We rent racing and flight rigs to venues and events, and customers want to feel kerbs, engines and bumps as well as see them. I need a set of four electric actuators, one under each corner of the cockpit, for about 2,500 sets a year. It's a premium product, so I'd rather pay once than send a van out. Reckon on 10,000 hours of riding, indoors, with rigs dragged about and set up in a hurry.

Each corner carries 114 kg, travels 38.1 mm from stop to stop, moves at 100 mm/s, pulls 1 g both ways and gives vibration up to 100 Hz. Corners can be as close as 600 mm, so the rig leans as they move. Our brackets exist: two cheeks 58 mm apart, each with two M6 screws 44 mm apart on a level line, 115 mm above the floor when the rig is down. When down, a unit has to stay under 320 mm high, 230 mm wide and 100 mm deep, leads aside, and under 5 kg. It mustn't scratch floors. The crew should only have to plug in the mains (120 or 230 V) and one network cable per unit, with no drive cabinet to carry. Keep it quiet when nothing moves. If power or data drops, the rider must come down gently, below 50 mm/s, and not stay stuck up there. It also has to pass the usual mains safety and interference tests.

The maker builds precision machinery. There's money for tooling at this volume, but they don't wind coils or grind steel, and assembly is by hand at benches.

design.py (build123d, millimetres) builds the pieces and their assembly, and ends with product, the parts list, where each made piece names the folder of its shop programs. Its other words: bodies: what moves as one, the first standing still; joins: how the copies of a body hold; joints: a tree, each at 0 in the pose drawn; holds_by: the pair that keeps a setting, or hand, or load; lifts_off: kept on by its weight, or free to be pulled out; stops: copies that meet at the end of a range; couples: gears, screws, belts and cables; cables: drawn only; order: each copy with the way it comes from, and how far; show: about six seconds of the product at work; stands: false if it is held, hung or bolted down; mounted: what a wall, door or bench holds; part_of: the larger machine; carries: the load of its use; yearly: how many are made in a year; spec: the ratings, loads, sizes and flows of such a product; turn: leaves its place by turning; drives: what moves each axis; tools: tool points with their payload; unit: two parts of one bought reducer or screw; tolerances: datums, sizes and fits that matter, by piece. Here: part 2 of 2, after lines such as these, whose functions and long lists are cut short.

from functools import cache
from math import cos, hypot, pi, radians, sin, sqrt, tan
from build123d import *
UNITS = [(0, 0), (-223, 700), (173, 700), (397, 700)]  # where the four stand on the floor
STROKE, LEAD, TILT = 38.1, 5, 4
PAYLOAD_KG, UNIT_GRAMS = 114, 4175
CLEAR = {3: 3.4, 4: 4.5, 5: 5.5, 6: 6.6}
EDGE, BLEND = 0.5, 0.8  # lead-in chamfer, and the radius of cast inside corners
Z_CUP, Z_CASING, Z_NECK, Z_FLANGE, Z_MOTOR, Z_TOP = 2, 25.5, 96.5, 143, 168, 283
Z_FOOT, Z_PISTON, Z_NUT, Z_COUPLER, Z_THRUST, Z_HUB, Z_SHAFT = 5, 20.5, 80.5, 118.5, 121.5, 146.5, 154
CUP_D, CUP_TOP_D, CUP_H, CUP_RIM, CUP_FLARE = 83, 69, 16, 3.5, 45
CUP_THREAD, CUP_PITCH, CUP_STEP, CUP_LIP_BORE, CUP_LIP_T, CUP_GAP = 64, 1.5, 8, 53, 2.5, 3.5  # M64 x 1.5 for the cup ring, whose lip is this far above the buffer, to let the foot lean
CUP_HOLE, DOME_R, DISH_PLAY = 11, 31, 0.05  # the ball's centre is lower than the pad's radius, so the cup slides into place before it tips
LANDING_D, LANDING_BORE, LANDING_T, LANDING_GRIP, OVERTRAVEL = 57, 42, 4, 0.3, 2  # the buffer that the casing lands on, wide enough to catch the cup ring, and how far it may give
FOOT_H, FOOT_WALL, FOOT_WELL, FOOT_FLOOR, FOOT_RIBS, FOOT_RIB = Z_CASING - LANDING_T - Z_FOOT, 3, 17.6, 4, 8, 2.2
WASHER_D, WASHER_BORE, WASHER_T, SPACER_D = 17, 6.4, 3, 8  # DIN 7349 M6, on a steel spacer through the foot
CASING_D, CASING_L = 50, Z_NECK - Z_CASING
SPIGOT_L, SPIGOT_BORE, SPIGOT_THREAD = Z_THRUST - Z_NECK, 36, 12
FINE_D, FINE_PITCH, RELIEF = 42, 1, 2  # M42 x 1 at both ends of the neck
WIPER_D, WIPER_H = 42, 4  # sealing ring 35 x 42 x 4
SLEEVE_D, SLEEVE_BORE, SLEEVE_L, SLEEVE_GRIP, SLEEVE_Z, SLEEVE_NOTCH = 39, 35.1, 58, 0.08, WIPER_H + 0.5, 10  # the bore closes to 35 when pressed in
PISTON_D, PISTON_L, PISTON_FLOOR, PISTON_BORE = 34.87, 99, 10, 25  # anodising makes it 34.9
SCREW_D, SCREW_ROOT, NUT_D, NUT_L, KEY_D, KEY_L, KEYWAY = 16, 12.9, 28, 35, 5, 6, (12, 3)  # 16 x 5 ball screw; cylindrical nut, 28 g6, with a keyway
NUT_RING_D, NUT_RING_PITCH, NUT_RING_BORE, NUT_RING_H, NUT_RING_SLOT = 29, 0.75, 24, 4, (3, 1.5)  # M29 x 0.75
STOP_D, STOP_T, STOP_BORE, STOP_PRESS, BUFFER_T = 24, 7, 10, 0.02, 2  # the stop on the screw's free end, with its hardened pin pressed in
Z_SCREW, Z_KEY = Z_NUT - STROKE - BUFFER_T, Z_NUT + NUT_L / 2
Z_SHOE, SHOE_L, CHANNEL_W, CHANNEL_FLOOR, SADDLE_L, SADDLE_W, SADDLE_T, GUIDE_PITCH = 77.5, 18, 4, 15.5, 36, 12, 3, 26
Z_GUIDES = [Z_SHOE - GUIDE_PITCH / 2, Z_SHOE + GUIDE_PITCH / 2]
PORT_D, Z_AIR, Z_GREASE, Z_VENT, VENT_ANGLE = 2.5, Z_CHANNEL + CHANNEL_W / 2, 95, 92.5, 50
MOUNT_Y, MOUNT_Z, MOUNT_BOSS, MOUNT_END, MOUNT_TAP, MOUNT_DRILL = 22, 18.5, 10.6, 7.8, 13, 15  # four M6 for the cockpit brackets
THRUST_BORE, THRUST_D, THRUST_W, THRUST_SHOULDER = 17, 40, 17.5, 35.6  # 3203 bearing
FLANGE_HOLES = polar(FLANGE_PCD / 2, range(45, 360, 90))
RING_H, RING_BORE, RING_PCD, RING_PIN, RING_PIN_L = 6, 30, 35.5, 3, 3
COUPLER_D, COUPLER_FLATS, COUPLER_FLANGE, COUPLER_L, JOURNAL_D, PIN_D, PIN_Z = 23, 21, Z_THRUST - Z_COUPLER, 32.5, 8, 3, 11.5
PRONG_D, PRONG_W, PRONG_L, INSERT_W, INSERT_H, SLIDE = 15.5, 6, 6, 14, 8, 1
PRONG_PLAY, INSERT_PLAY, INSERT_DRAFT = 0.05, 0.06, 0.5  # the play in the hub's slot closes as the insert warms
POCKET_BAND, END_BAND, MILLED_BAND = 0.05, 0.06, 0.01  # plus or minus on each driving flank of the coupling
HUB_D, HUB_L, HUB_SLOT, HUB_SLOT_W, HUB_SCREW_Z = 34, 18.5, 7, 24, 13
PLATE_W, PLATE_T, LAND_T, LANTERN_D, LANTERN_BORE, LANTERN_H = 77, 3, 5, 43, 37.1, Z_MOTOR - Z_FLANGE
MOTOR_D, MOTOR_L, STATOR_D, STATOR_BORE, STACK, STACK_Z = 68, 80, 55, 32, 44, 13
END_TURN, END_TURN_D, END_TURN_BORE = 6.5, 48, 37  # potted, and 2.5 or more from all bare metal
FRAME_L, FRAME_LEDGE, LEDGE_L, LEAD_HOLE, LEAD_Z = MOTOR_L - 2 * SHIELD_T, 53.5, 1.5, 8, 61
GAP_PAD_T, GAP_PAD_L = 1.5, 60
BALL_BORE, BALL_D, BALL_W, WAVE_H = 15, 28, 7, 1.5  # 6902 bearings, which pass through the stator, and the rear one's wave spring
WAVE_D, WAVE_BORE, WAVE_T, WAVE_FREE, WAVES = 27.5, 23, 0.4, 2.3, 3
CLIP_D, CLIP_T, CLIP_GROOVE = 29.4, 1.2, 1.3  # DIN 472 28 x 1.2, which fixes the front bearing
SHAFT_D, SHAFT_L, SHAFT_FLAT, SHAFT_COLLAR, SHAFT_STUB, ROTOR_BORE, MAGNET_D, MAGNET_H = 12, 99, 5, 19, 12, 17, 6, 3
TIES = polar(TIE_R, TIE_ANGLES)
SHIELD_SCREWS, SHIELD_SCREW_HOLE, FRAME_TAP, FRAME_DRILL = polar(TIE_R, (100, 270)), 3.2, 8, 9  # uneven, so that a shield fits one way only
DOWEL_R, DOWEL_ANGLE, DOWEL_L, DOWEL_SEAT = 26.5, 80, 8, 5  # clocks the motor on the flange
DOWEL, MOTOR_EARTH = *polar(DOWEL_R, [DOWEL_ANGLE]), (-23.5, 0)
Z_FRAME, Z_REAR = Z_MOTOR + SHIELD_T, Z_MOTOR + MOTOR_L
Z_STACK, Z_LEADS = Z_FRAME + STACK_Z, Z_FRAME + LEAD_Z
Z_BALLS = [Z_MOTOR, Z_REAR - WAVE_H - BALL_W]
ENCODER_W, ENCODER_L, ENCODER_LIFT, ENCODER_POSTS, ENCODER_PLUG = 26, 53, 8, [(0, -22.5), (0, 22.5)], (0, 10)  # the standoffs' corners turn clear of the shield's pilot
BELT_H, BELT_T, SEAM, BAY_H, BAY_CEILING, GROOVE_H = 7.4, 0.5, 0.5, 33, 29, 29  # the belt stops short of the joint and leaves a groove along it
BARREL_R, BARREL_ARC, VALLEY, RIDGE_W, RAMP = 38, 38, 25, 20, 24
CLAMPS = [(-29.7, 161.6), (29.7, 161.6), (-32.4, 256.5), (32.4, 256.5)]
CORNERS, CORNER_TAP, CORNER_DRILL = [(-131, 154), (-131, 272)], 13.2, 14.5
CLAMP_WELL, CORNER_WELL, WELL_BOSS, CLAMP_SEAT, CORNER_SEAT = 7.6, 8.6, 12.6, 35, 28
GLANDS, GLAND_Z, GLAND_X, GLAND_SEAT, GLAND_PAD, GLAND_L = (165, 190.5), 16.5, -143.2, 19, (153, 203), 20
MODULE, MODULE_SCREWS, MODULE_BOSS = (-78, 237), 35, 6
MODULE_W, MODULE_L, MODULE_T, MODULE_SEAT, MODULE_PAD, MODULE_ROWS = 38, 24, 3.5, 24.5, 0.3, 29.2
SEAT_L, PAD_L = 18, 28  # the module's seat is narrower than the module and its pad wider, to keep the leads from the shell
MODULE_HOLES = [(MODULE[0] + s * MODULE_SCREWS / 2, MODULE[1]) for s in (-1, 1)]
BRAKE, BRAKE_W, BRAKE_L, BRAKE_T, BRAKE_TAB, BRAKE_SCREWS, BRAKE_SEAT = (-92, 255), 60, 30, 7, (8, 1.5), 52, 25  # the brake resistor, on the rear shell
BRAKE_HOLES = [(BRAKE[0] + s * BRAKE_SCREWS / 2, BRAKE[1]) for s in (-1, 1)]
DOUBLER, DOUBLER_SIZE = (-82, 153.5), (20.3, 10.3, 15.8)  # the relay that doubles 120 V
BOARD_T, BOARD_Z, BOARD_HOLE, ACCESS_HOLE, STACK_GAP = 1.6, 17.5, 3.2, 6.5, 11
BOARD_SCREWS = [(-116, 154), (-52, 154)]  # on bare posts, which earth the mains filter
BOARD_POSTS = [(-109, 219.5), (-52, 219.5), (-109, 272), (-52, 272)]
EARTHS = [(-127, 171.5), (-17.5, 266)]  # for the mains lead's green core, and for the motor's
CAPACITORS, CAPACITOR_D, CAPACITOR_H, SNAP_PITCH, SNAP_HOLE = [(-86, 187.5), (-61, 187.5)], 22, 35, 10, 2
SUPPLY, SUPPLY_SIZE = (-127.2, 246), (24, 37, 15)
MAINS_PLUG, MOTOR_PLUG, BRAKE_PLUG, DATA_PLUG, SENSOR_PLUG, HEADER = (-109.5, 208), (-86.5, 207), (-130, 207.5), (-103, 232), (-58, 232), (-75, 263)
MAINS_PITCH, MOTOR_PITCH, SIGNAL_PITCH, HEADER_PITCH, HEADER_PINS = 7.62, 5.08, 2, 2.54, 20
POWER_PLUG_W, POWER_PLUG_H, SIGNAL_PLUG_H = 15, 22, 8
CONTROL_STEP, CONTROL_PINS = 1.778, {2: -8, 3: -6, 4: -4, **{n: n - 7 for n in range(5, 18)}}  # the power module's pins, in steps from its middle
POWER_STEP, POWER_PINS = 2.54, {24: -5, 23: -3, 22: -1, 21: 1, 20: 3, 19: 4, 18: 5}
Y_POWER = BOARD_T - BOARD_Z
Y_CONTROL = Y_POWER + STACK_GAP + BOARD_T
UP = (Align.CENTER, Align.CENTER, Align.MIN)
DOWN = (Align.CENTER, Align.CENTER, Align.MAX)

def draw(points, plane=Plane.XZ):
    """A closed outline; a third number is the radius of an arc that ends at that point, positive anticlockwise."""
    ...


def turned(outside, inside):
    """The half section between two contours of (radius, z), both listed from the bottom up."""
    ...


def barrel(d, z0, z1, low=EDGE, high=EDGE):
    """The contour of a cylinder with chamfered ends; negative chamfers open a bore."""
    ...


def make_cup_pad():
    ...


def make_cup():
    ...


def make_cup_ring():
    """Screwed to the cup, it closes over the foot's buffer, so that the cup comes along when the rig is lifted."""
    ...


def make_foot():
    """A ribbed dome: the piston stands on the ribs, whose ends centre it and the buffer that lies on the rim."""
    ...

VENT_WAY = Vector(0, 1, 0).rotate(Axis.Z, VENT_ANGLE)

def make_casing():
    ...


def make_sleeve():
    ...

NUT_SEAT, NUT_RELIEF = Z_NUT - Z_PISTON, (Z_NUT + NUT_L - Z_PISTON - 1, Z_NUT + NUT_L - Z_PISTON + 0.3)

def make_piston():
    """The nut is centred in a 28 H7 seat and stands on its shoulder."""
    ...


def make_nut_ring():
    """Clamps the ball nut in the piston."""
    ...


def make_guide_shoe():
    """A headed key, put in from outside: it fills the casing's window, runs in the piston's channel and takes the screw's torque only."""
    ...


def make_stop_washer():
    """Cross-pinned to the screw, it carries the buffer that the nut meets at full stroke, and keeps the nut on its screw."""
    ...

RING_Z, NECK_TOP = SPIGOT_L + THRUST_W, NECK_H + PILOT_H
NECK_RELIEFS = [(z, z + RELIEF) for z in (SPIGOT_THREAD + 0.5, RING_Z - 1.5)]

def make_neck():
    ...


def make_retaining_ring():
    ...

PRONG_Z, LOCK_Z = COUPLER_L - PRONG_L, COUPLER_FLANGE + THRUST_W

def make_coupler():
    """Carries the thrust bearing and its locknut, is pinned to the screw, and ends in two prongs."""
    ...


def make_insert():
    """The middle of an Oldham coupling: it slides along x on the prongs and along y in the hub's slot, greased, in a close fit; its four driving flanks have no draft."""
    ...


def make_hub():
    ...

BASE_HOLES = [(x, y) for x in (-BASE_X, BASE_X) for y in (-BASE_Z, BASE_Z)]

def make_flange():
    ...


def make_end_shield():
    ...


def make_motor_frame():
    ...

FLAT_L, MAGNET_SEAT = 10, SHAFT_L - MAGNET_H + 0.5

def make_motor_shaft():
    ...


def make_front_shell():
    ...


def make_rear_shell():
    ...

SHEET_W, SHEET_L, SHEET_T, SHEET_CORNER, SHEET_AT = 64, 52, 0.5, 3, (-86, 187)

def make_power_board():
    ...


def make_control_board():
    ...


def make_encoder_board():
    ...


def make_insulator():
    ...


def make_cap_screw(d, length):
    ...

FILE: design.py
def make_pan_screw(length):
    with BuildPart() as screw:
        revolve(turned([*barrel(3, -length, 0, 0.36, 0), (2.8, 0), (2.8, 1.1), (1.6, 2.4)], [(0, -length), (0, 2.4)]), Axis.Z)
        with Locations((0, 0, 2.4)):
            Box(2.8, 0.7, 1.4, align=DOWN, mode=Mode.SUBTRACT)
            Box(0.7, 2.8, 1.4, align=DOWN, mode=Mode.SUBTRACT)
    return screw.part


def make_button_screw(length):
    with BuildPart() as screw:
        revolve(turned([*barrel(4, -length, 0, 0.48, 0), (3.8, 0), (3.8, 0.4), (1.7, 2.2, 4.4)], [(0, -length), (0, 2.2)]), Axis.Z)
        with BuildSketch(Plane.XY.offset(2.2)):
            RegularPolygon(1.25, 6, major_radius=False)
        extrude(amount=-1.5, mode=Mode.SUBTRACT)
    return screw.part


def make_set_screw(d, length):
    with BuildPart() as screw:
        revolve(turned(barrel(d, -length, 0, 0.6, 0), [(0, -length), (0, 0)]), Axis.Z)
        with BuildSketch():
            RegularPolygon(d / 4, 6, major_radius=False)
        extrude(amount=-0.47 * d, mode=Mode.SUBTRACT)
    return screw.part


def make_round(d, length, bore=0, edge=0.3):
    """A dowel, magnet, rotor or capacitor, standing on z = 0."""
    with BuildPart() as part:
        revolve(turned(barrel(d, 0, length, edge, edge), barrel(bore, 0, length, 0, 0)), Axis.Z)
    return part.part


def race(d, width, rows):
    """The line between a bearing's rings: each row of balls runs in a groove of the inner one."""
    return [point for k in range(rows) for z in [width * (k + 0.5) / rows] for point in ((d / 2, z - 2), (d / 2, z + 2, -2.4))]


def make_inner_ring(d, width, bore, rows):
    with BuildPart() as ring:
        revolve(turned([(d / 2, 0), *race(d, width, rows), (d / 2, width)], barrel(bore, 0, width, -0.3, -0.3)), Axis.Z)
    return ring.part


def make_outer_ring(d, width, bore, land, rows):
    """With its balls and recessed seals."""
    seal = [(land / 2, 0), (land / 2, 0.4), (bore / 2, 0.4)]
    with BuildPart() as ring:
        revolve(turned(barrel(d, 0, width, 0.3, 0.3), [*seal, *race(bore, width, rows), *[(r, width - z) for r, z in seal[::-1]]]), Axis.Z)
    return ring.part


def make_ball_screw():
    length, track = Z_COUPLER - Z_SCREW, 1.7
    with BuildPart() as turn:
        with BuildLine() as path:
            Helix(LEAD, LEAD, SCREW_D / 2)
        with BuildSketch(Plane.XZ):
            with Locations((SCREW_ROOT / 2 + track, 0)):
                Circle(track)
        sweep(path=path.line, is_frenet=True)
    with BuildPart() as screw:
        revolve(draw([(0, -STOP_T), *barrel(STOP_BORE - 0.02, -STOP_T, 0, EDGE, 0), *barrel(SCREW_D, 0, length), *barrel(JOURNAL_D - 0.02, length, length + 22, 0, EDGE), (0, length + 22)]), Axis.Z)
        for k in range(-1, int(length / LEAD) + 1):
            add(turn.part.moved(Location((0, 0, k * LEAD + 2.5))), mode=Mode.SUBTRACT)
        for z, play in ((length + PIN_Z, 0.3), (-STOP_T / 2, 0.1)):  # the coupler's pin is clear of its hole, so that the shoulder takes the thrust
            with Locations((0, 0, z)):
                Cylinder((PIN_D + play) / 2, SCREW_D, rotation=(0, 90, 0), mode=Mode.SUBTRACT)
    return screw.part


def make_ball_nut():
    length, depth = KEYWAY
    with BuildPart() as nut:
        add(make_round(NUT_D - 0.02, NUT_L, SCREW_D + 0.1))
        with BuildSketch(Plane.XZ.offset(NUT_D / 2 - depth)):
            with Locations((0, NUT_L / 2)):
                SlotOverall(length, KEY_D + 0.02, rotation=90)
        extrude(amount=depth, mode=Mode.SUBTRACT)
        with Locations(Plane((0, 0, Z_GREASE - Z_NUT), z_dir=(0, 1, 0))):
            Cylinder(1, NUT_D, align=UP, mode=Mode.SUBTRACT)  # grease port
    return nut.part


def make_wiper():
    """The outer lip scrapes the piston, the inner one keeps the grease in."""
    lip, neck = PISTON_D / 2 - 0.15, PISTON_D / 2 + 0.7
    lips = [(neck + 1.2, 0), (neck + 1, 1.2), (neck, 0.3), (lip, 0.3), (neck, 1.8), (neck, 2.4), (lip, 3.4), (neck, WIPER_H - 0.3), (neck + 1, WIPER_H - 1.2), (neck + 1.2, WIPER_H)]
    with BuildPart() as wiper:
        revolve(turned(barrel(WIPER_D + 0.2, 0, WIPER_H, 0, 0.4), lips), Axis.Z)
    return wiper.part


def make_circlip():
    with BuildPart() as clip:
        with BuildSketch():
            Circle(CLIP_D / 2)
            with Locations((0.5, 0)):
                Circle(CLIP_D / 2 - 2.4, mode=Mode.SUBTRACT)
            with PolarLocations(CLIP_D / 2 - 2.1, 2, -18, 72):
                Circle(2)
                Circle(0.9, mode=Mode.SUBTRACT)
            with Locations((CLIP_D / 2, 0)):
                Rectangle(8, 4, mode=Mode.SUBTRACT)
        extrude(amount=CLIP_T)
    return clip.part


def make_locknut():
    with BuildPart() as nut:
        revolve(turned([(12, 0), (14, 1.2), (14, 4.7), (13.7, 5)], barrel(THRUST_BORE, 0, 5, 0, 0)), Axis.Z)
        with PolarLocations(14, 4):
            Box(4, 4, 5, align=UP, mode=Mode.SUBTRACT)
    return nut.part


def make_stator():
    with BuildPart() as stator:
        add(make_round(STATOR_D - 0.04, STACK, STATOR_BORE))
        with PolarLocations(STATOR_BORE / 2, 12, 15):
            Box(3, 2, STACK, align=UP, mode=Mode.SUBTRACT)  # slot openings
        for span in ((-END_TURN, 2), (STACK - 2, STACK + END_TURN)):
            revolve(turned(barrel(END_TURN_D, *span, 1.5, 1.5), barrel(END_TURN_BORE, *span, -1.5, -1.5)), Axis.Z)
    return stator.part


def make_wave_spring():
    rise, steps = WAVE_H + 0.1 - WAVE_T, 8
    with BuildPart() as wave:
        for k in range(steps + 1):
            with BuildSketch(Plane.XZ.rotated((0, 0, 360 / WAVES * k / steps))):
                with Locations((WAVE_BORE / 2, rise / 2 * (1 - cos(2 * pi * k / steps)))):
                    Rectangle((WAVE_D - WAVE_BORE) / 2, WAVE_T, align=Align.MIN)
        loft()
    with BuildPart() as spring:
        with PolarLocations(0, WAVES):
            add(wave.part)
    return spring.part


def make_gap_pad():
    """The shells squeeze it to 1 mm."""
    with BuildPart() as pad:
        revolve(draw([(MOTOR_D / 2, 0), (MOTOR_D / 2 + GAP_PAD_T, 0), (MOTOR_D / 2 + GAP_PAD_T, GAP_PAD_L), (MOTOR_D / 2, GAP_PAD_L)]), Axis.Z, 2 * (BARREL_ARC - 3))
    return pad.part


def make_grommet():
    with BuildPart() as grommet:
        revolve(turned([*barrel(LEAD_HOLE + 0.5, -7, 0, 0.6, 0), *barrel(11, 0, 1.5, 0, 0.4)], barrel(5.5, -7, 1.5, 0, 0)), Axis.Z)
    return grommet.part


def make_gland():
    with BuildPart() as gland:
        for flats, z, height in ((13.5, 0, 5.5), (15.5, 7.5, GLAND_L - 7.5)):
            with BuildSketch(Plane.XY.offset(z)):
                RegularPolygon(flats / 2, 6, major_radius=False)
            extrude(amount=height)
        with Locations((0, 0, -7)):
            Cylinder(6, 15, align=UP)
        revolve(turned([(5.3, -7), (6, -6.3), (8.6, -1), (8.6, GLAND_L - 4), (5, GLAND_L, 4.5)], barrel(6.5, -7, GLAND_L, 0, 0)), Axis.Z, mode=Mode.INTERSECT)
    return gland.part


def make_standoff(length, stud):
    with BuildPart() as standoff:
        with BuildSketch():
            RegularPolygon(2.75, 6, major_radius=False)
        extrude(amount=length)
        Cylinder(1.5, stud, align=DOWN)
        with Locations((0, 0, length)):
            Cylinder(1.5, 6, align=DOWN, mode=Mode.SUBTRACT)
    return standoff.part


def make_module_pad():
    with BuildPart() as pad:
        Box(MODULE_W + 2.4, PAD_L, MODULE_PAD, align=UP)
        with GridLocations(MODULE_SCREWS, 0, 2, 1):
            Cylinder(CLEAR[3] / 2, 2, mode=Mode.SUBTRACT)
    return pad.part


def make_power_module():
    """Lies on z = 0; its pins rise to the board."""
    reach = MODULE_SEAT - MODULE_PAD - BOARD_Z
    with BuildPart() as module:
        Box(MODULE_W, MODULE_L, MODULE_T, align=UP)
        with BuildSketch():
            with GridLocations(MODULE_W, 0, 2, 1):
                SlotCenterToCenter(MODULE_W - MODULE_SCREWS, 3.3)
        extrude(amount=MODULE_T, mode=Mode.SUBTRACT)
        for pins, step, side in ((CONTROL_PINS, CONTROL_STEP, -1), (POWER_PINS, POWER_STEP, 1)):
            row, root = side * MODULE_ROWS / 2, side * (MODULE_L / 2 - 1)
            lead = [(root, 1.5), (row + side * 0.2, 1.5), (row + side * 0.2, reach), (row - side * 0.2, reach), (row - side * 0.2, 1.9), (root, 1.9)]
            for k in pins.values():
                extrude(draw(lead, Plane.YZ.offset(k * step)), 0.4, both=True)
    return module.part


def make_brake_resistor():
    """Lies on z = 0."""
    tab, thickness = BRAKE_TAB
    with BuildPart() as resistor:
        Box(BRAKE_W, BRAKE_L, thickness, align=UP)
        Box(BRAKE_W - 2 * tab, BRAKE_L, BRAKE_T, align=UP)
        with GridLocations(BRAKE_SCREWS, 0, 2, 1):
            Cylinder(CLEAR[3] / 2, 2 * thickness, mode=Mode.SUBTRACT)
    return resistor.part


def make_case(size):
    """A potted module or a header's body, standing on z = 0."""
    with BuildPart() as case:
        Box(*size, align=UP)
    return case.part


def make_socket(length, width, height):
    """A shrouded header; the rib inside keys its plug."""
    with BuildPart() as socket:
        Box(length, width, height, align=UP)
        with Locations((0, 0, 2)):
            Box(length - 1.2, width - 1.2, height, align=UP, mode=Mode.SUBTRACT)
        with Locations((0, width / 2 - 0.7, 0)):
            Box(1.2, 1.2, height, align=UP)
    return socket.part


def make_plug(length, width, height, top=POWER_PLUG_H, body=POWER_PLUG_W):
    """The plug for that socket, in the socket's coordinates; its body overhangs on the rib's side."""
    with BuildPart() as plug:
        with Locations((0, 0, 2)):
            Box(length - 1.3, width - 1.3, height - 2, align=UP)
        with Locations((0, width / 2 - 0.7, 0)):
            Box(1.4, 1.4, height, align=UP, mode=Mode.SUBTRACT)
        with Locations((0, (body - width) / 2, height)):
            Box(length, body, top - height, align=UP)
    return plug.part


LUG_ARM, LUG_H, LUG_T, SERRATED_T = 6, 9, 0.8, 0.5


def make_earth_lug():
    """A ring terminal with its barrel bent upright."""
    with BuildPart() as lug:
        Cylinder(3.8, LUG_T, align=UP)
        with Locations((-LUG_ARM / 2, 0, 0)):
            Box(LUG_ARM, 3, LUG_T, align=UP)
        with Locations((-LUG_ARM, 0, 0)):
            Cylinder(1.7, LUG_H, align=UP)
        Cylinder(2.15, 4, mode=Mode.SUBTRACT)
    return lug.part


# ---- Placing ----
MAINS_SOCKET, MOTOR_SOCKET, BRAKE_SOCKET = [(poles * pitch + 2, 8.6, 12) for poles, pitch in ((2, MAINS_PITCH), (3, MOTOR_PITCH), (2, MOTOR_PITCH))]
DATA_SOCKET, SENSOR_SOCKET = (4 * SIGNAL_PITCH + 2, 4.5, 6), (6 * SIGNAL_PITCH + 2, 4.5, 6)
Z_ENCODER = Z_REAR + ENCODER_LIFT + BOARD_T


def each(piece, *places):
    """Copies of a piece at the same places in every unit."""
    return [piece.moved(Pos(*unit) * place) for unit in UNITS for place in places]


def up(z, at=(0, 0)):
    return Pos(*at, z)


def flipped(z, at=(0, 0)):
    return Pos(*at, z) * Rot(180, 0, 0)


def rearward(y, at, turn=0):
    """At (x, height), with the piece's z toward the rear shell."""
    return Pos(at[0], y, at[1]) * Rot(-90, 0, turn)


def forward(y, at):
    return Pos(at[0], y, at[1]) * Rot(90, 0, 0)


def across(z, length):
    """A pin through the axis."""
    return Pos(-length / 2, 0, z) * Rot(0, 90, 0)


if __name__ == "__main__":
    shield, encoder_plug = make_end_shield(), up(Z_ENCODER, ENCODER_PLUG)
    earths = [*[rearward(-BOARD_Z, at) for at in EARTHS], up(Z_REAR, MOTOR_EARTH) * Rot(0, 0, -90)]
    assembly = Compound(children=[
        *each(make_cup_pad(), up(0)),  # Cup pad
        *each(make_cup(), up(Z_CUP)),  # Cup
        *each(make_cup_ring(), up(Z_CUP + CUP_STEP)),  # Cup ring
        *each(make_foot(), up(Z_FOOT)),  # Foot
        *each(make_round(LANDING_D, LANDING_T, LANDING_BORE), up(Z_CASING - LANDING_T)),  # Foot buffer
        *each(make_round(SPACER_D, FOOT_FLOOR, WASHER_BORE, 0), flipped(Z_PISTON)),  # Foot spacer
        *each(make_round(WASHER_D, WASHER_T, WASHER_BORE, 0), flipped(Z_PISTON - FOOT_FLOOR)),  # Foot washer
        *each(make_cap_screw(6, 16), flipped(Z_PISTON - FOOT_FLOOR - WASHER_T)),  # Foot screw
        *each(make_piston(), up(Z_PISTON)),  # Piston
        *each(make_ball_nut(), up(Z_NUT)),  # Ball nut
        *each(make_round(KEY_D, KEY_L, 0, 0.5), rearward(0.3 - PISTON_D / 2, (0, Z_KEY))),  # Nut pin
        *each(make_nut_ring(), up(Z_NUT + NUT_L)),  # Nut ring
        *each(make_ball_screw(), up(Z_SCREW)),  # Ball screw
        *each(make_round(STOP_D, BUFFER_T, SCREW_D + 0.2, 0), up(Z_SCREW)),  # Stop buffer
        *each(make_stop_washer(), up(Z_SCREW - STOP_T)),  # Stop washer
        *each(make_round(PIN_D, 20), across(Z_SCREW - STOP_T / 2, 20)),  # Stop pin
        *each(make_coupler(), up(Z_COUPLER)),  # Coupler
        *each(make_round(PIN_D, 16), across(Z_COUPLER + PIN_Z, 16)),  # Coupler pin
        *each(make_inner_ring(24, THRUST_W, THRUST_BORE, 2), up(Z_THRUST)),  # Thrust inner ring
        *each(make_outer_ring(THRUST_D, THRUST_W, 24.06, 34, 2), up(Z_THRUST)),  # Thrust outer ring
        *each(make_locknut(), up(Z_COUPLER + LOCK_Z)),  # Locknut
        *each(make_retaining_ring(), up(Z_NECK + RING_Z)),  # Retaining ring
        *each(make_neck(), up(Z_NECK)),  # Neck block
        *each(make_casing(), up(Z_CASING)),  # Casing
        *each(make_sleeve(), up(Z_CASING + SLEEVE_Z)),  # Sleeve
        *each(make_wiper(), up(Z_CASING)),  # Wiper
        *each(make_guide_shoe(), rearward(CASING_D / 2 + SADDLE_T, (0, Z_SHOE))),  # Guide shoe
        *each(make_button_screw(8), *[rearward(CASING_D / 2 + SADDLE_T, (0, z)) for z in Z_GUIDES]),  # Guide bolt
        *each(make_set_screw(5, 5), Rot(0, 0, VENT_ANGLE) * rearward(CASING_D / 2 - 0.2, (0, Z_VENT))),  # Breather
        *each(make_insert(), up(Z_COUPLER + PRONG_Z)),  # Coupling insert
        *each(make_hub(), up(Z_HUB)),  # Motor hub
        *each(make_set_screw(5, 10), rearward(SHAFT_FLAT + 10, (0, Z_HUB + HUB_SCREW_Z))),  # Hub screw
        *each(make_flange(), up(Z_FLANGE)),  # Motor flange
        *each(make_cap_screw(5, 14), *[up(Z_FLANGE + LAND_T, at) for at in FLANGE_HOLES]),  # Flange screw
        *each(make_round(PIN_D, DOWEL_L), up(Z_MOTOR - DOWEL_SEAT, DOWEL)),  # Motor dowel
        *each(shield, up(Z_MOTOR), flipped(Z_REAR)),  # End shield
        *each(make_motor_frame(), up(Z_FRAME)),  # Motor frame
        *each(make_cap_screw(3, 12), *[face * Pos(*at) * Rot(180, 0, 0) for face in (up(Z_MOTOR), flipped(Z_REAR)) for at in SHIELD_SCREWS]),  # Shield screw
        *each(make_stator(), up(Z_STACK)),  # Stator
        *each(make_round(STATOR_BORE - 1, STACK, ROTOR_BORE), up(Z_STACK)),  # Rotor
        *each(make_motor_shaft(), up(Z_SHAFT)),  # Motor shaft
        *each(make_inner_ring(19.2, BALL_W, BALL_BORE, 1), *map(up, Z_BALLS)),  # Motor inner ring
        *each(make_outer_ring(BALL_D, BALL_W, 19.26, 24.5, 1), *map(up, Z_BALLS)),  # Motor outer ring
        *each(make_circlip(), up(Z_BALLS[0] + BALL_W)),  # Circlip
        *each(make_wave_spring(), up(Z_BALLS[1] + BALL_W - 0.05)),  # Wave spring
        *each(make_cap_screw(4, 90), *[up(Z_REAR, at) for at in TIES]),  # Tie screw
        *each(make_grommet(), Pos(-MOTOR_D / 2, 0, Z_LEADS) * Rot(0, -90, 0)),  # Grommet
        *each(make_gap_pad(), *[up(Z_FRAME + 5) * Rot(0, 0, a + 3 - BARREL_ARC) for a in (-90, 90)]),  # Gap pad
        *each(make_round(MAGNET_D, MAGNET_H, 0, 0.2), up(Z_SHAFT + MAGNET_SEAT)),  # Encoder magnet
        *each(make_standoff(ENCODER_LIFT, 5), *[up(Z_REAR, at) for at in ENCODER_POSTS]),  # Encoder standoff
        *each(make_encoder_board(), up(Z_ENCODER - BOARD_T)),  # Encoder board
        *each(make_front_shell(), Rot(90, 0, 0)),  # Front shell
        *each(make_rear_shell(), Rot(90, 0, 0)),  # Rear shell
        *each(make_cap_screw(4, 75), *[rearward(CLAMP_SEAT, at) for at in CLAMPS]),  # Clamp screw
        *each(make_cap_screw(4, 40), *[rearward(CORNER_SEAT + SERRATED_T, at) for at in CORNERS]),  # Corner screw
        *each(make_cap_screw(4, 10), *[flipped(Z_FLANGE, at) for at in BASE_HOLES]),  # Base screw
        *each(make_gland(), *[Pos(GLAND_X, -GLAND_Z, z) * Rot(0, -90, 0) for z in GLANDS]),  # Gland
        *each(make_insulator(), rearward(-BAY_CEILING, SHEET_AT)),  # Insulator
        *each(make_module_pad(), rearward(-MODULE_SEAT, MODULE)),  # Module pad
        *each(make_power_module(), rearward(MODULE_PAD - MODULE_SEAT, MODULE)),  # Power module
        *each(make_pan_screw(8), *[rearward(MODULE_PAD + MODULE_T - MODULE_SEAT, at) for at in MODULE_HOLES]),  # Module screw
        *each(make_power_board(), rearward(-BOARD_Z, MODULE)),  # Power board
        *each(make_round(CAPACITOR_D, CAPACITOR_H, 0, 0.8), *[rearward(Y_POWER, at) for at in CAPACITORS]),  # Bulk capacitor
        *each(make_case(SUPPLY_SIZE), rearward(Y_POWER, SUPPLY)),  # Auxiliary supply
        *each(make_case(DOUBLER_SIZE), rearward(Y_POWER, DOUBLER)),  # Doubler relay
        *each(make_socket(*MAINS_SOCKET), rearward(Y_POWER, MAINS_PLUG)),  # Mains socket
        *each(make_plug(*MAINS_SOCKET), rearward(Y_POWER, MAINS_PLUG)),  # Mains plug
        *each(make_socket(*MOTOR_SOCKET), rearward(Y_POWER, MOTOR_PLUG, 180)),  # Motor socket
        *each(make_plug(*MOTOR_SOCKET), rearward(Y_POWER, MOTOR_PLUG, 180)),  # Motor plug
        *each(make_socket(*BRAKE_SOCKET), rearward(Y_POWER, BRAKE_PLUG, 180)),  # Brake socket
        *each(make_plug(*BRAKE_SOCKET), rearward(Y_POWER, BRAKE_PLUG, 180)),  # Brake plug
        *each(make_brake_resistor(), forward(BRAKE_SEAT, BRAKE)),  # Brake resistor
        *each(make_pan_screw(6), *[forward(BRAKE_SEAT - BRAKE_TAB[1], at) for at in BRAKE_HOLES]),  # Brake screw
        *each(make_case((HEADER_PINS * HEADER_PITCH, HEADER_PITCH, 2.5)), rearward(Y_POWER, HEADER)),  # Board header
        *each(make_case((HEADER_PINS * HEADER_PITCH, HEADER_PITCH, STACK_GAP - 2.5)), rearward(Y_POWER + 2.5, HEADER)),  # Board socket
        *each(make_standoff(STACK_GAP, 6), *[rearward(Y_POWER, at) for at in BOARD_POSTS]),  # Board standoff

        *each(make_control_board(), rearward(Y_CONTROL - BOARD_T, MODULE)),  # Control board
        *each(make_pan_screw(6), *[up(Z_ENCODER, at) for at in ENCODER_POSTS], *[rearward(Y_POWER, at) for at in BOARD_SCREWS], *[rearward(Y_CONTROL, at) for at in BOARD_POSTS]),  # Board screw
        *each(make_socket(*DATA_SOCKET), rearward(Y_CONTROL, DATA_PLUG)),  # Data socket
        *each(make_plug(*DATA_SOCKET, SIGNAL_PLUG_H, DATA_SOCKET[1]), rearward(Y_CONTROL, DATA_PLUG)),  # Data plug
        *each(make_socket(*SENSOR_SOCKET), encoder_plug, rearward(Y_CONTROL, SENSOR_PLUG)),  # Encoder socket
        *each(make_plug(*SENSOR_SOCKET, SIGNAL_PLUG_H, SENSOR_SOCKET[1]), encoder_plug, rearward(Y_CONTROL, SENSOR_PLUG)),  # Encoder plug
        *each(make_earth_lug(), *earths),  # Earth lug
        *each(make_round(8, SERRATED_T, 4.3, 0), *[seat * up(LUG_T) for seat in earths], *[rearward(CORNER_SEAT, at) for at in CORNERS]),  # Earth washer
        *each(make_cap_screw(4, 8), *[seat * up(LUG_T + SERRATED_T) for seat in earths]),  # Earth screw
    ])


# ---- The product ----
KEYS = range(len(UNITS))
PER_UNIT = {"Guide bolt": 2, "Flange screw": 4, "End shield": 2, "Motor inner ring": 2, "Motor outer ring": 2, "Tie screw": 4, "Gap pad": 2, "Encoder standoff": 2, "Clamp screw": 4, "Corner screw": 2,
            "Base screw": 4, "Gland": 2, "Module screw": 2, "Bulk capacitor": 2, "Board standoff": 4, "Board screw": 8, "Encoder socket": 2, "Encoder plug": 2,
            "Shield screw": 4, "Brake screw": 2, "Earth lug": 3, "Earth washer": 5, "Earth screw": 3}
PX, NX, PY, NY, PZ, NZ = [1, 0, 0], [-1, 0, 0], [0, 1, 0], [0, -1, 0], [0, 0, 1], [0, 0, -1]


def of(k, *names):
    """The copies in unit k; (name, i, j, ...) picks some of a piece's copies."""
    picks = [(n, *range(PER_UNIT.get(n, 1))) if isinstance(n, str) else n for n in names]
    return [f"{name}-{k * PER_UNIT.get(name, 1) + i + 1}" for name, *some in picks for i in some]


def at(k, x, y, z):
    return [UNITS[k][0] + x, UNITS[k][1] + y, z]


def made(name, material, finish, **more):
    return name, {"folder": name.lower().replace(" ", "_"), "material": material, "finish": finish, **more}


def bought(name, what, finish=None, grams=None, material=None, **more):
    return name, {key: value for key, value in dict(bought=what, finish=finish, grams=grams, material=material, **more).items() if value}


def thread(male, d, pitch, z0, z1):
    return {"male": male, "d": d, "pitch": pitch, "from": [0, 0, z0], "to": [0, 0, z1]}


PAINT, BLACK, GREEN = "#2c2c2c paint", "black plastic", "green plastic"
BALL_SCREW = "rolled ball screw 16 x 5 with machined ends and cylindrical nut 28 x 35, C 12.3 kN, C0 16.1 kN"
THRUST_BEARING = "double-row angular-contact ball bearing 3203-2RS, 17 x 40 x 17.5"
MOTOR = "frameless servo motor kit 55 x 44 with potted winding, 325 V DC bus, 400 W, 1.3 N m and 2.6 A rated, 3.8 N m peak"
MAINS_CONNECTOR, MOTOR_CONNECTOR, BRAKE_CONNECTOR = [f"keyed connector {pitch} mm, {poles} poles, 400 V 12 A" for poles, pitch in ((2, MAINS_PITCH), (3, MOTOR_PITCH), (2, MOTOR_PITCH))]
PIECES = dict([
    made("Cup pad", "rubber NBR", "black rubber"),
    made("Cup", "aluminium 6061-T6", "chrome", threads=[thread(True, CUP_THREAD, CUP_PITCH, CUP_H, CUP_STEP + RELIEF)]),
    made("Cup ring", "aluminium 6061-T6", "chrome", threads=[thread(False, CUP_THREAD, CUP_PITCH, 0, CUP_H - CUP_STEP)]),
    made("Foot", "acetal (POM)", BLACK),
    made("Piston", "aluminium 6061-T6", "dark grey anodised", threads=[thread(False, NUT_RING_D, NUT_RING_PITCH, PISTON_L, NUT_RELIEF[1])]),
    made("Nut ring", "free-cutting steel 11SMnPb30", "blackened steel", threads=[thread(True, NUT_RING_D, NUT_RING_PITCH, NUT_RING_H, 0)]),
    made("Guide shoe", "acetal (POM)", BLACK),
    made("Sleeve", "acetal (POM)", "white plastic"),
    made("Casing", "aluminium 6061-T6", "black anodised", threads=[thread(True, FINE_D, FINE_PITCH, CASING_L + SPIGOT_THREAD, CASING_L + RELIEF)]),
    made("Neck block", "aluminium A380", PAINT, threads=[thread(False, FINE_D, FINE_PITCH, 0, NECK_RELIEFS[0][0]), thread(False, FINE_D, FINE_PITCH, NECK_TOP, NECK_RELIEFS[1][1])]),
    made("Retaining ring", "free-cutting steel 11SMnPb30", "blackened steel", threads=[thread(True, FINE_D, FINE_PITCH, RING_H, 0)]),
    made("Stop washer", "free-cutting steel 11SMnPb30", "blackened steel"),
    made("Coupler", "steel C45", "blackened steel", threads=[thread(True, THRUST_BORE, 1, PRONG_Z, LOCK_Z)]),
    made("Coupling insert", "acetal (POM)", BLACK),
    made("Motor hub", "aluminium 6061-T6", "aluminium"),
    made("Motor flange", "aluminium A380", PAINT),
    made("End shield", "aluminium A380", "aluminium"),
    made("Motor frame", "aluminium 6063-T6", "aluminium"),
    made("Motor shaft", "stainless steel 303", "stainless steel"),
    made("Front shell", "aluminium A380", PAINT),
    made("Rear shell", "aluminium A380", PAINT),
    made("Insulator", "PC V0", "white plastic"),
    made("Power board", "FR4", GREEN),
    made("Control board", "FR4", GREEN),
    made("Encoder board", "FR4", GREEN),
    bought("Ball screw", BALL_SCREW, "steel", 110, "steel"),
    bought("Ball nut", BALL_SCREW, "steel", 90, "steel"),
    bought("Thrust inner ring", THRUST_BEARING, "steel", 30, "steel"),
    bought("Thrust outer ring", THRUST_BEARING, "steel", 66, "steel"),
    bought("Locknut", "bearing locknut KM3, M17 x 1", "steel", 13, "steel", threads=[thread(False, THRUST_BORE, 1, 0, 5)]),
    bought("Stop buffer", "polyurethane washer 16.2 x 24 x 2, 90 Shore A", "#d8a030 plastic", 0.6, "TPU"),
    bought("Foot buffer", "polyurethane buffer ring 42 x 57 x 4, 90 Shore A", "black rubber", 5.7, "TPU"),
    bought("Wiper", "double-lip wiper seal 35 x 42 x 4, NBR on a steel ring", "black rubber", 2, "rubber NBR"),
    bought("Foot washer", "thick washer DIN 7349 6.4 x 17 x 3", "zinc steel", 4.6, "steel"),
    bought("Foot spacer", "steel spacer 6.4 x 8 x 4", "zinc steel", 0.6, "steel"),
    bought("Breather", "flush breather plug M5 x 5, sintered bronze", "bronze", 0.5, "bronze", threads=[thread(True, 5, 0.8, 0, -5)]),
    bought("Earth washer", "serrated lock washer DIN 6798 A 4.3", "zinc steel", 0.15, "steel"),
    bought("Stator", MOTOR, "copper", 560, "steel"),
    bought("Rotor", MOTOR, "steel", 175, "steel"),
    bought("Motor inner ring", "BEARING 6902"),
    bought("Motor outer ring", "BEARING 6902"),
    bought("Circlip", "internal circlip DIN 472 28 x 1.2", "blackened steel", 1.8, "spring steel", flexible=True),
    bought("Wave spring", f"wave spring washer for 28 mm bearings, {WAVE_BORE} x {WAVE_D} x {WAVE_T}, {WAVES} waves, {WAVE_FREE} free", "steel", 0.55, "spring steel", flexible=True),
    bought("Encoder magnet", "NdFeB encoder magnet 6 x 3, two poles, diametrically magnetised", "chrome", 0.64, "steel"),
    bought("Grommet", "rubber cable bush 8 x 5.5", "black rubber", 0.4, "rubber EPDM"),
    bought("Gap pad", "self-adhesive silicone thermal gap pad 42 x 60 x 1.5, 3 W/mK", "#7f9fc0 rubber", 11, "silicone"),
    bought("Module pad", "insulating silicone thermal pad 40 x 28 x 0.3", "#7f9fc0 rubber", 0.8, "silicone"),
    bought("Gland", "nylon cable gland M12 x 1.5 for 3 to 6.5 mm cable", BLACK, 5, "PA6", threads=[thread(True, 12, 1.5, 0, -7)]),
    bought("Power module", "three-phase IGBT power module PSS15S92F6, 600 V 15 A", BLACK, 9, "epoxy"),
    bought("Brake resistor", "flat aluminium-cased braking resistor 60 x 30 x 7, 220 ohm, 50 W on a heat sink, with thermal fuse and leads", "aluminium", 30, "aluminium"),
    bought("Bulk capacitor", "snap-in electrolytic capacitor 470 uF 250 V, 22 x 35", "#1c2c5a plastic", 20, "aluminium"),
    bought("Auxiliary supply", "potted supply module IRM-03-15, 120 to 430 V DC in, 15 V 3 W", BLACK, 23, "epoxy"),
    bought("Doubler relay", "power relay 20.3 x 10.3 x 15.8, one normally open contact 10 A 250 V AC, 12 V coil", BLACK, 7, "PA6 V0"),
    bought("Mains socket", MAINS_CONNECTOR + ", board header", GREEN, 2, "PA6 V0"),
    bought("Mains plug", MAINS_CONNECTOR + ", plug", GREEN, 4, "PA6 V0"),
    bought("Motor socket", MOTOR_CONNECTOR + ", board header", GREEN, 2, "PA6 V0"),
    bought("Motor plug", MOTOR_CONNECTOR + ", plug", GREEN, 5, "PA6 V0"),
    bought("Brake socket", BRAKE_CONNECTOR + ", board header", GREEN, 1.5, "PA6 V0"),
    bought("Brake plug", BRAKE_CONNECTOR + ", plug", GREEN, 3.5, "PA6 V0"),
    bought("Data socket", "JST PH connector B4B-PH-K, board header", "white plastic", 0.3, "PA6 V0"),
    bought("Data plug", "JST PH connector PHR-4, plug", "white plastic", 0.3, "PA6 V0"),
    bought("Encoder socket", "JST PH connector B6B-PH-K, board header", "white plastic", 0.4, "PA6 V0"),
    bought("Encoder plug", "JST PH connector PHR-6, plug", "white plastic", 0.4, "PA6 V0"),
    bought("Board header", "pin header connector 1 x 20, 2.54 mm", BLACK, 1.2, "PBT-GF30 V0"),
    bought("Board socket", "socket strip connector 1 x 20, 2.54 mm", BLACK, 1.8, "PBT-GF30 V0"),
    bought("Earth lug", "earth ring terminal M4, 90 degrees, 0.5 to 1.5 mm2", "steel", 0.7, "copper"),
    *[bought(name, f"hexagon standoff M3 x {length}, male-female", "brass", round(0.22 * length, 1), "brass", threads=[thread(True, 3, 0.5, 0, -stud), thread(False, 3, 0.5, length, length - 6)])
      for name, length, stud in (("Encoder standoff", ENCODER_LIFT, 5), ("Board standoff", STACK_GAP, 6))],
    *[bought(name, what, "blackened steel") for name, what in (
        ("Foot screw", "ISO4762 M6x16"), ("Guide bolt", "ISO7380 M4x8"), ("Hub screw", "ISO4026 M5x10"), ("Flange screw", "ISO4762 M5x14"), ("Shield screw", "ISO4762 M3x12"), ("Tie screw", "ISO4762 M4x90"),
        ("Clamp screw", "ISO4762 M4x75"), ("Base screw", "ISO4762 M4x10"))],
    bought("Corner screw", "ISO4762 M4x40", "zinc steel"), bought("Earth screw", "ISO4762 M4x8", "zinc steel"),
    bought("Stop pin", "hardened dowel pin ISO 8734 3 m6 x 20", "steel", 1.1, "steel"),
    bought("Nut pin", "ISO2338 5x6"), bought("Coupler pin", "ISO2338 3x16"), bought("Motor dowel", "ISO2338 3x8"),
    bought("Module screw", "ISO7045 M3x8"), bought("Board screw", "ISO7045 M3x6"), bought("Brake screw", "ISO7045 M3x6"),
])
ON_FLOOR = ["Cup pad", "Cup", "Cup ring"]
ON_PISTON = ["Foot", "Foot buffer", "Foot spacer", "Foot washer", "Foot screw", "Piston", "Ball nut", "Nut pin", "Nut ring"]
ON_ROTOR = ["Ball screw", "Stop buffer", "Stop washer", "Stop pin", "Coupler", "Coupler pin", "Thrust inner ring", "Locknut", "Coupling insert", "Motor hub", "Hub screw", "Motor shaft", "Rotor", "Motor inner ring", "Encoder magnet"]
ON_HOUSING = [name for name in PIECES if name not in ON_FLOOR + ON_PISTON + ON_ROTOR]
ON_POWER_BOARD = ["Bulk capacitor", "Auxiliary supply", "Doubler relay", "Mains socket", "Motor socket", "Brake socket", "Board header"]


def joins(k):
    # The locknut and the threads in the piston, casing, neck, cup ring and hub are set with medium thread locker, and those that carry the earth stay dry; the bulk capacitors are bedded in silicone and the brake resistor in thermal paste; none is listed
    pairs = [("Cup pad", "Cup", "glue"), ("Foot buffer", "Foot", "press"), ("Sleeve", "Casing", "press"), ("Wiper", "Casing", "press"), ("Nut pin", "Piston", "press"), ("Stop pin", "Stop washer", "press"), ("Stop buffer", "Stop washer", "glue"),
             ("Ball screw", "Coupler", "glue"), ("Coupler pin", "Coupler", "press"), ("Thrust inner ring", "Coupler", "press"), ("Motor dowel", "Motor flange", "press"),
             ("Motor inner ring", "Motor shaft", "press"), ("Rotor", "Motor shaft", "glue"), ("Encoder magnet", "Motor shaft", "glue"), ("Stator", "Motor frame", "glue"),
             ("Grommet", "Motor frame", "press"), ("Gap pad", "Motor frame", "glue"), ("Insulator", "Front shell", "glue"),
             *[(name, "Power board", "solder") for name in ON_POWER_BOARD + ["Power module"]],
             ("Board socket", "Control board", "solder"), ("Data socket", "Control board", "solder"), (("Encoder socket", 1), "Control board", "solder"), (("Encoder socket", 0), "Encoder board", "solder"),
             *[(f"{name} plug", f"{name} socket", "press") for name in ("Mains", "Motor", "Brake", "Data")], *[(("Encoder plug", i), ("Encoder socket", i), "press") for i in (0, 1)]]
    return [[a, b, how] for first, second, how in pairs for a in of(k, first) for b in of(k, second)]


def building(k):
    """The order of assembly of one unit, which is then stood on its cup's pad."""
    put = lambda *names, way=None, travel=0: {"put": of(k, *names), **({"from": way, "travel": travel} if way else {})}
    group = lambda name, steps, way, travel: [{"group": f"{name} {k + 1}", "steps": steps}, {"put": [f"@{name} {k + 1}"], "from": way, "travel": travel}]
    bearing = lambda i: (("Motor inner ring", i), ("Motor outer ring", i))
    earth = lambda i, way: [put((name, i), way=way, travel=travel) for name, travel in (("Earth lug", 22), ("Earth washer", 22), ("Earth screw", 30))]
    tube = [put("Casing"), put("Sleeve", way=NZ, travel=65), put("Breather", way=[round(v, 3) for v in VENT_WAY], travel=8)]
    cartridge = [put("Ball screw", "Ball nut"), put("Stop buffer", way=NZ, travel=10), put("Stop washer", way=NZ, travel=10), put("Stop pin", way=PX, travel=25), put("Piston", way=NZ, travel=90),
                 put("Nut pin", way=NY, travel=8), put("Nut ring", way=PZ, travel=28), put("Coupler", way=PZ, travel=25), put("Coupler pin", way=PX, travel=22),
                 put("Thrust inner ring", "Thrust outer ring", way=PZ, travel=32), put("Locknut", way=PZ, travel=15)]
    foot = [put("Foot"), put("Foot buffer", way=PZ, travel=5), put("Foot spacer", way=NZ, travel=16), put("Foot washer", way=NZ, travel=14), put("Cup", way=NZ, travel=20), put("Cup ring", way=PZ, travel=25)]  # the foot's screw then goes in through the cup's hole
    rotor = [put("Motor shaft"), put("Rotor", way=PZ, travel=70), put(*bearing(1), way=PZ, travel=20), put("Encoder magnet", way=PZ, travel=5)]
    stator = [put("Motor frame"), put("Stator", way=PZ, travel=68), put("Grommet", way=NX, travel=10), put(("Gap pad", 0), way=NY, travel=10), put(("Gap pad", 1), way=PY, travel=10)]
    motor = [put(("End shield", 0)), put(*bearing(0), way=PZ, travel=12), put("Circlip", way=PZ, travel=5), *group("rotor", rotor, PZ, 30), *group("stator", stator, PZ, 85), put(("Shield screw", 0, 1), way=NZ, travel=14),
             put("Wave spring", way=PZ, travel=10), put(("End shield", 1), way=PZ, travel=18), put(("Shield screw", 2, 3), way=PZ, travel=14), *earth(2, PZ), put("Motor hub", way=NZ, travel=16), put("Hub screw", way=PY, travel=14)]
    encoder = [put("Encoder board"), put(("Encoder socket", 0), way=PZ, travel=5)]
    power = [put("Power board"), put(*ON_POWER_BOARD, way=PY, travel=5), put("Power module", way=NY, travel=5)]
    control = [put("Control board"), put("Data socket", ("Encoder socket", 1), way=PY, travel=5), put("Board socket", way=NY, travel=5)]
    front = [put("Front shell"), put("Gland", way=NX, travel=10), put("Insulator", "Module pad", way=PY, travel=35), *group("power board", power, PY, 30),
             put("Module screw", ("Board screw", 2, 3), "Board standoff", way=PY, travel=35), *group("control board", control, PY, 15), put(("Board screw", 4, 5, 6, 7), way=PY, travel=10),
             *earth(0, PY), put("Mains plug", "Data plug", way=PY, travel=14)]
    rear = [put("Rear shell"), put("Brake resistor", way=NY, travel=30), put("Brake screw", way=NY, travel=30)]
    unit = [put("Neck block"), *group("tube", tube, NZ, 28), *group("cartridge", cartridge, PZ, 128), put("Retaining ring", way=PZ, travel=20), put("Guide shoe", way=PY, travel=12), put("Guide bolt", way=PY, travel=12),
            put("Wiper", way=NZ, travel=12), *group("foot", foot, NZ, 8), put("Foot screw", way=NZ, travel=28),
            put("Motor flange", way=PZ, travel=12), put("Flange screw", way=PZ, travel=36), put("Motor dowel", way=PZ, travel=8),
            put("Coupling insert", way=PZ, travel=30), *group("motor", motor, PZ, 30), put("Tie screw", way=PZ, travel=95), put("Encoder standoff", way=PZ, travel=8),
            *group("encoder", encoder, PZ, 5), put(("Board screw", 0, 1), way=PZ, travel=8), put(("Encoder plug", 0), way=PZ, travel=8), *group("front", front, NY, 65), *earth(1, PY),
            put("Motor plug", "Brake plug", ("Encoder plug", 1), way=PY, travel=14), *group("rear", rear, PY, 45), put(("Earth washer", 3, 4), way=PY, travel=8),
            put("Clamp screw", "Corner screw", way=PY, travel=85), put("Base screw", way=NZ, travel=14)]
    return [put("Cup pad", way=PZ if k else None, travel=5), *group("unit", unit, PZ, 15)]


def wiring(k):
    def lead(d, colour, *corners):
        """A lead along straight runs, bent at each corner to a little over three diameters."""
        corners = [Vector(*c) for c in corners]
        ways = [(b - a).normalized() for a, b in zip(corners, corners[1:])]
        points = [(corners[0], ways[0])]
        for corner, before, after in zip(corners[1:], ways, ways[1:]):
            back = 3.15 * d * tan(radians(before.get_angle(after)) / 2)
            points += [(corner - before * back, before), (corner + after * back, after)]
        return {"d": d, "finish": f"{colour} rubber", "through": [[f"housing {k + 1}", at(k, *p), list(way)] for p, way in [*points, (corners[-1], ways[-1])]]}

    mouth, inside, y, (data, mains) = GLAND_X - GLAND_L, GLAND_X + 7.5, -GLAND_Z, GLANDS
    power_top, signal_top, lug_top = Y_POWER + POWER_PLUG_H, Y_CONTROL + SIGNAL_PLUG_H, LUG_H - BOARD_Z
    (lug_x, lug_z), (bond_x, bond_z) = [(x - LUG_ARM, z) for x, z in EARTHS]
    leads = [lead(6.3, "black", (mouth, y, mains), (inside, y, mains)), lead(5.5, "black", (mouth, y, data), (inside, y, data)),
             lead(2.2, "green", (inside, y, mains - 1.2), (-128.5, y, mains - 1.2), (-128.5, 24, mains - 1.2), (lug_x, 24, lug_z), (lug_x, lug_top, lug_z)),  # the longest core, the last to pull off
             lead(2.2, "green", (MOTOR_EARTH[0], LUG_ARM, Z_REAR + LUG_H), (bond_x, LUG_ARM, bond_z), (bond_x, lug_top, bond_z)),
             lead(3, "grey", (inside, y, data), (-125.5, y, data), (-125.5, 23, data), (DATA_PLUG[0], 23, DATA_PLUG[1]), (DATA_PLUG[0], signal_top, DATA_PLUG[1])),
             lead(3, "grey", (*ENCODER_PLUG, Z_ENCODER + SIGNAL_PLUG_H), (*ENCODER_PLUG, 276), (SENSOR_PLUG[0], 15, 276), (SENSOR_PLUG[0], 15, SENSOR_PLUG[1]), (SENSOR_PLUG[0], signal_top, SENSOR_PLUG[1]))]
    for colour, side, x, high in (("brown", -1, -128, 14), ("blue", 1, -125, 17)):
        pole, z = MAINS_PLUG[0] + side * MAINS_PITCH / 2, mains + 1.3
        leads.append(lead(2.2, colour, (inside, y - side * 1.1, z), (x, y - side * 1.1, z), (x, high, z), (pole, high, MAINS_PLUG[1]), (pole, power_top, MAINS_PLUG[1])))
    for colour, side, (dy, dz) in (("red", -1, (1, -0.6)), ("white", 0, (0, 1.15)), ("black", 1, (-1, -0.6))):
        pole, x, high, z = MOTOR_PLUG[0] + side * MOTOR_PITCH, -44.8 - side, 14.5 - 2 * side, Z_LEADS + dz
        leads.append(lead(1.8, colour, (-END_TURN_D / 2, dy, z), (x, dy, z), (x, high, MOTOR_PLUG[1]), (pole, high, MOTOR_PLUG[1]), (pole, power_top, MOTOR_PLUG[1])))
    for side in (-1, 1):  # long enough to be plugged in while the rear shell is held beside the front one
        pole, high, z = BRAKE_PLUG[0] + side * MOTOR_PITCH / 2, BRAKE_SEAT - BRAKE_T / 2, BRAKE[1] - side * 9
        leads.append(lead(1.8, "white", (BRAKE[0] - BRAKE_W / 2 + BRAKE_TAB[0], high, z), (pole, high, z), (pole, high, BRAKE_PLUG[1]), (pole, power_top, BRAKE_PLUG[1])))
    return leads


def cockpit(heave, pitch, roll):
    """The joints' values for a cockpit that is raised by a share of the stroke and turned about x and y, in degrees; the units tilt with it in their cups."""
    middle_x, middle_y = ((min(places) + max(places)) / 2 for places in zip(*UNITS))
    lift = [round(heave * STROKE + (y - middle_y) * tan(radians(pitch)) - (x - middle_x) * tan(radians(roll)), 1) for x, y in UNITS]
    return {name: value for k in KEYS for name, value in ((f"lift {k + 1}", lift[k]), (f"foot {k + 1}.tilt", roll), (f"foot {k + 1}.lean", -pitch))}


def flanks(point, band):
    """A flank and the one half a turn from it, each held in place to plus or minus the band."""
    x, y, z = point
    return [{"at": [side * x, side * y, z], "place": band} for side in (-1, 1)]


THRUST_PER_NM = 2 * pi * 0.9 / LEAD * 1000  # newtons for each N m at the motor, at 90% efficiency
MOTOR_RATED, MOTOR_LIMIT = 1.3, 2.8  # N m; full load takes 1.0 to hold, 1.0 more for 1 g and 0.6 for the rotor; the motor bears 3.8

product = {
    "name": "4250i haptic actuator set",
    "yearly": 2500,
    "part_of": "motion simulator cockpit",
    "stands": False,
    # The cups lie loose on the floor, held by the load and their rubber pads; what is bolted is each neck block, to the cockpit
    "mounted": [copy for k in KEYS for copy in of(k, "Cup pad")],
    "pieces": PIECES,
    # The coupling's four pairs of driving flanks set the backlash
    "tolerances": {"Coupling insert": {"features": [*flanks((0, (PRONG_W + PRONG_PLAY) / 2, PRONG_L / 2), POCKET_BAND), *flanks(((HUB_SLOT_W - INSERT_PLAY) / 2, 0, INSERT_H / 2), END_BAND)]},
                   "Coupler": {"features": flanks(((PRONG_D + JOURNAL_D) / 4, PRONG_W / 2, PRONG_Z + PRONG_L / 2), MILLED_BAND)},
                   "Motor hub": {"features": flanks((HUB_SLOT_W / 2, 0, HUB_SLOT / 2), MILLED_BAND)}},
    "bodies": {"floor": [copy for k in KEYS for copy in of(k, *ON_FLOOR)],
               **{f"{body} {k + 1}": of(k, *names) for k in KEYS for body, names in (("piston", ON_PISTON), ("housing", ON_HOUSING), ("rotor", ON_ROTOR))}},
    "joins": [join for k in KEYS for join in joins(k)],
    # A foot can spin freely in its cup, and lift a little before it takes the cup along: the cockpit, which is left out, holds each unit upright and keeps it within these angles
    "joints": [joint for k in KEYS for joint in (
        {"name": f"foot {k + 1}", "type": "ball", "on": "floor", "moves": f"piston {k + 1}", "at": at(k, 0, 0, Z_FOOT + DOME_R), "axis": PZ,
         "range": {"tilt": [-TILT, TILT], "lean": [-TILT, TILT], "turn": [-TILT, TILT]}, "lifts_off": True, "holds_by": "load"},
        {"name": f"lift {k + 1}", "type": "slide", "on": f"piston {k + 1}", "moves": f"housing {k + 1}", "at": at(k, 0, 0, Z_SHOE), "axis": PZ, "range": [0, STROKE]},
        {"name": f"motor {k + 1}", "type": "hinge", "on": f"housing {k + 1}", "moves": f"rotor {k + 1}", "at": at(k, 0, 0, Z_THRUST + THRUST_W / 2), "axis": PZ})],
    # The drive feels for both stops at no more than rated torque when it homes, and then keeps clear of them
    "stops": [{"joint": f"lift {k + 1}", "at": end, "between": of(k, *pair)} for k in KEYS for end, pair in ((0, ("Casing", "Foot buffer")), (STROKE, ("Stop buffer", "Ball nut")))],
    "couples": [{"follows": f"motor {k + 1}", "drive": f"lift {k + 1}", "ratio": 360 / LEAD, "between": of(k, "Ball screw", "Ball nut"), "unit": True} for k in KEYS],
    "drives": [{"joint": f"lift {k + 1}", "by": of(k, "Stator", "Rotor"), "rated": round(MOTOR_RATED * THRUST_PER_NM), "peak": round(MOTOR_LIMIT * THRUST_PER_NM), "speed": 100, "brake": False} for k in KEYS],
    "tools": [{"on": of(k, "Neck block")[0], "at": at(k, 0, 0, Z_NECK + MOUNT_Z), "payload_kg": PAYLOAD_KG} for k in KEYS],
    "carries": [{"on": of(k, "Neck block"), "newtons": round(PAYLOAD_KG * 9.81)} for k in KEYS],
    # Rails and leads of each unit:
    #   120 or 230 V AC, 150 W on average, 3.3 A at 120 V while it lifts its rated load at full speed: mains lead, upper gland -> brown and blue cores -> mains plug -> T3.15A fuse, inrush limiter, 4 A filter.
    #   Unplugged: a 1 megohm bleeder empties the filter's X capacitor, and so the plug's pins, within a second.
    #   325 V DC, 0.7 A: rectifier (a doubler while its relay is closed, which the board allows only below 160 V AC) and bulk capacitors, which carry the peaks -> power module, brake chopper, auxiliary supply. A relay welded shut blows the fuse through their varistors at 230 V.
    #   Motor, 2.6 A rated, 5.6 A peak: power module (15 A), with a shunt in each leg -> motor plug (12 A) -> three 0.75 mm2 phase leads -> stator. There is no holding brake and no fan.
    #   15 V, 0.2 A: auxiliary supply -> gate drives, the motor relay's coil, the doubler relay's through a resistor, and through the board header to the control board.
    #   3.3 V, 0.25 A: regulator on the control board -> processor, isolated data port, and through the encoder cable to the encoder board.
    #   Lowering: a fast full stroke gives back 22 J, 29 W if such strokes follow each other: chopper with its freewheel diode -> brake plug -> two leads -> 50 W resistor on the rear shell.
    #   Data: Cat5 lead, lower gland -> data plug -> RS-485 port, isolated for 5 kV. There is no stop input.
    #   Faults: on a trip, a reset, or a loss of mains, link or 15 V, the motor relay drops and shorts the three phases, and the load sinks at about 20 mm/s onto the foot's buffer.
    #   Earth: green core -> lug on the front shell -> green lead -> lug on the motor -> clamped bare faces of flange and neck block; the rear shell through the corner screws' serrated washers.
    #   The two leads run on 1.6 m from the glands to the mains and to the interface box
    "cables": [lead for k in KEYS for lead in wiring(k)],
    "order": [step for k in KEYS for step in building(k)],
    "show": [{"move": cockpit(*pose), "seconds": seconds} for pose, seconds in (
        ((1, 0, 0), 1), ((0.5, 0, 0), 0.6),  # homing
        ((0.5, 3, 0), 0.6), ((0.5, -3, 0), 0.7),  # pitch
        ((0.5, 0, 3.4), 0.6), ((0.5, 0, -3.4), 0.7), ((0.5, 0, 0), 0.4),  # roll
        *[((heave, 0, 0), 0.12) for heave in (0.62, 0.4, 0.6, 0.42, 0.55)],  # a kerb
        ((0, 0, 0), 0.8))],  # parking
    "spec": {"grams": len(UNITS) * (UNIT_GRAMS + 204),
             "size": [None, None, Z_TOP], "volts": 230, "watts": len(UNITS) * 135,
             "loads": [{"on": of(k, "Neck block")[0], "newtons": round(2 * PAYLOAD_KG * 9.81), "way": NZ, "at": at(k, 0, 0, Z_NECK + MOUNT_Z)} for k in KEYS]},
}
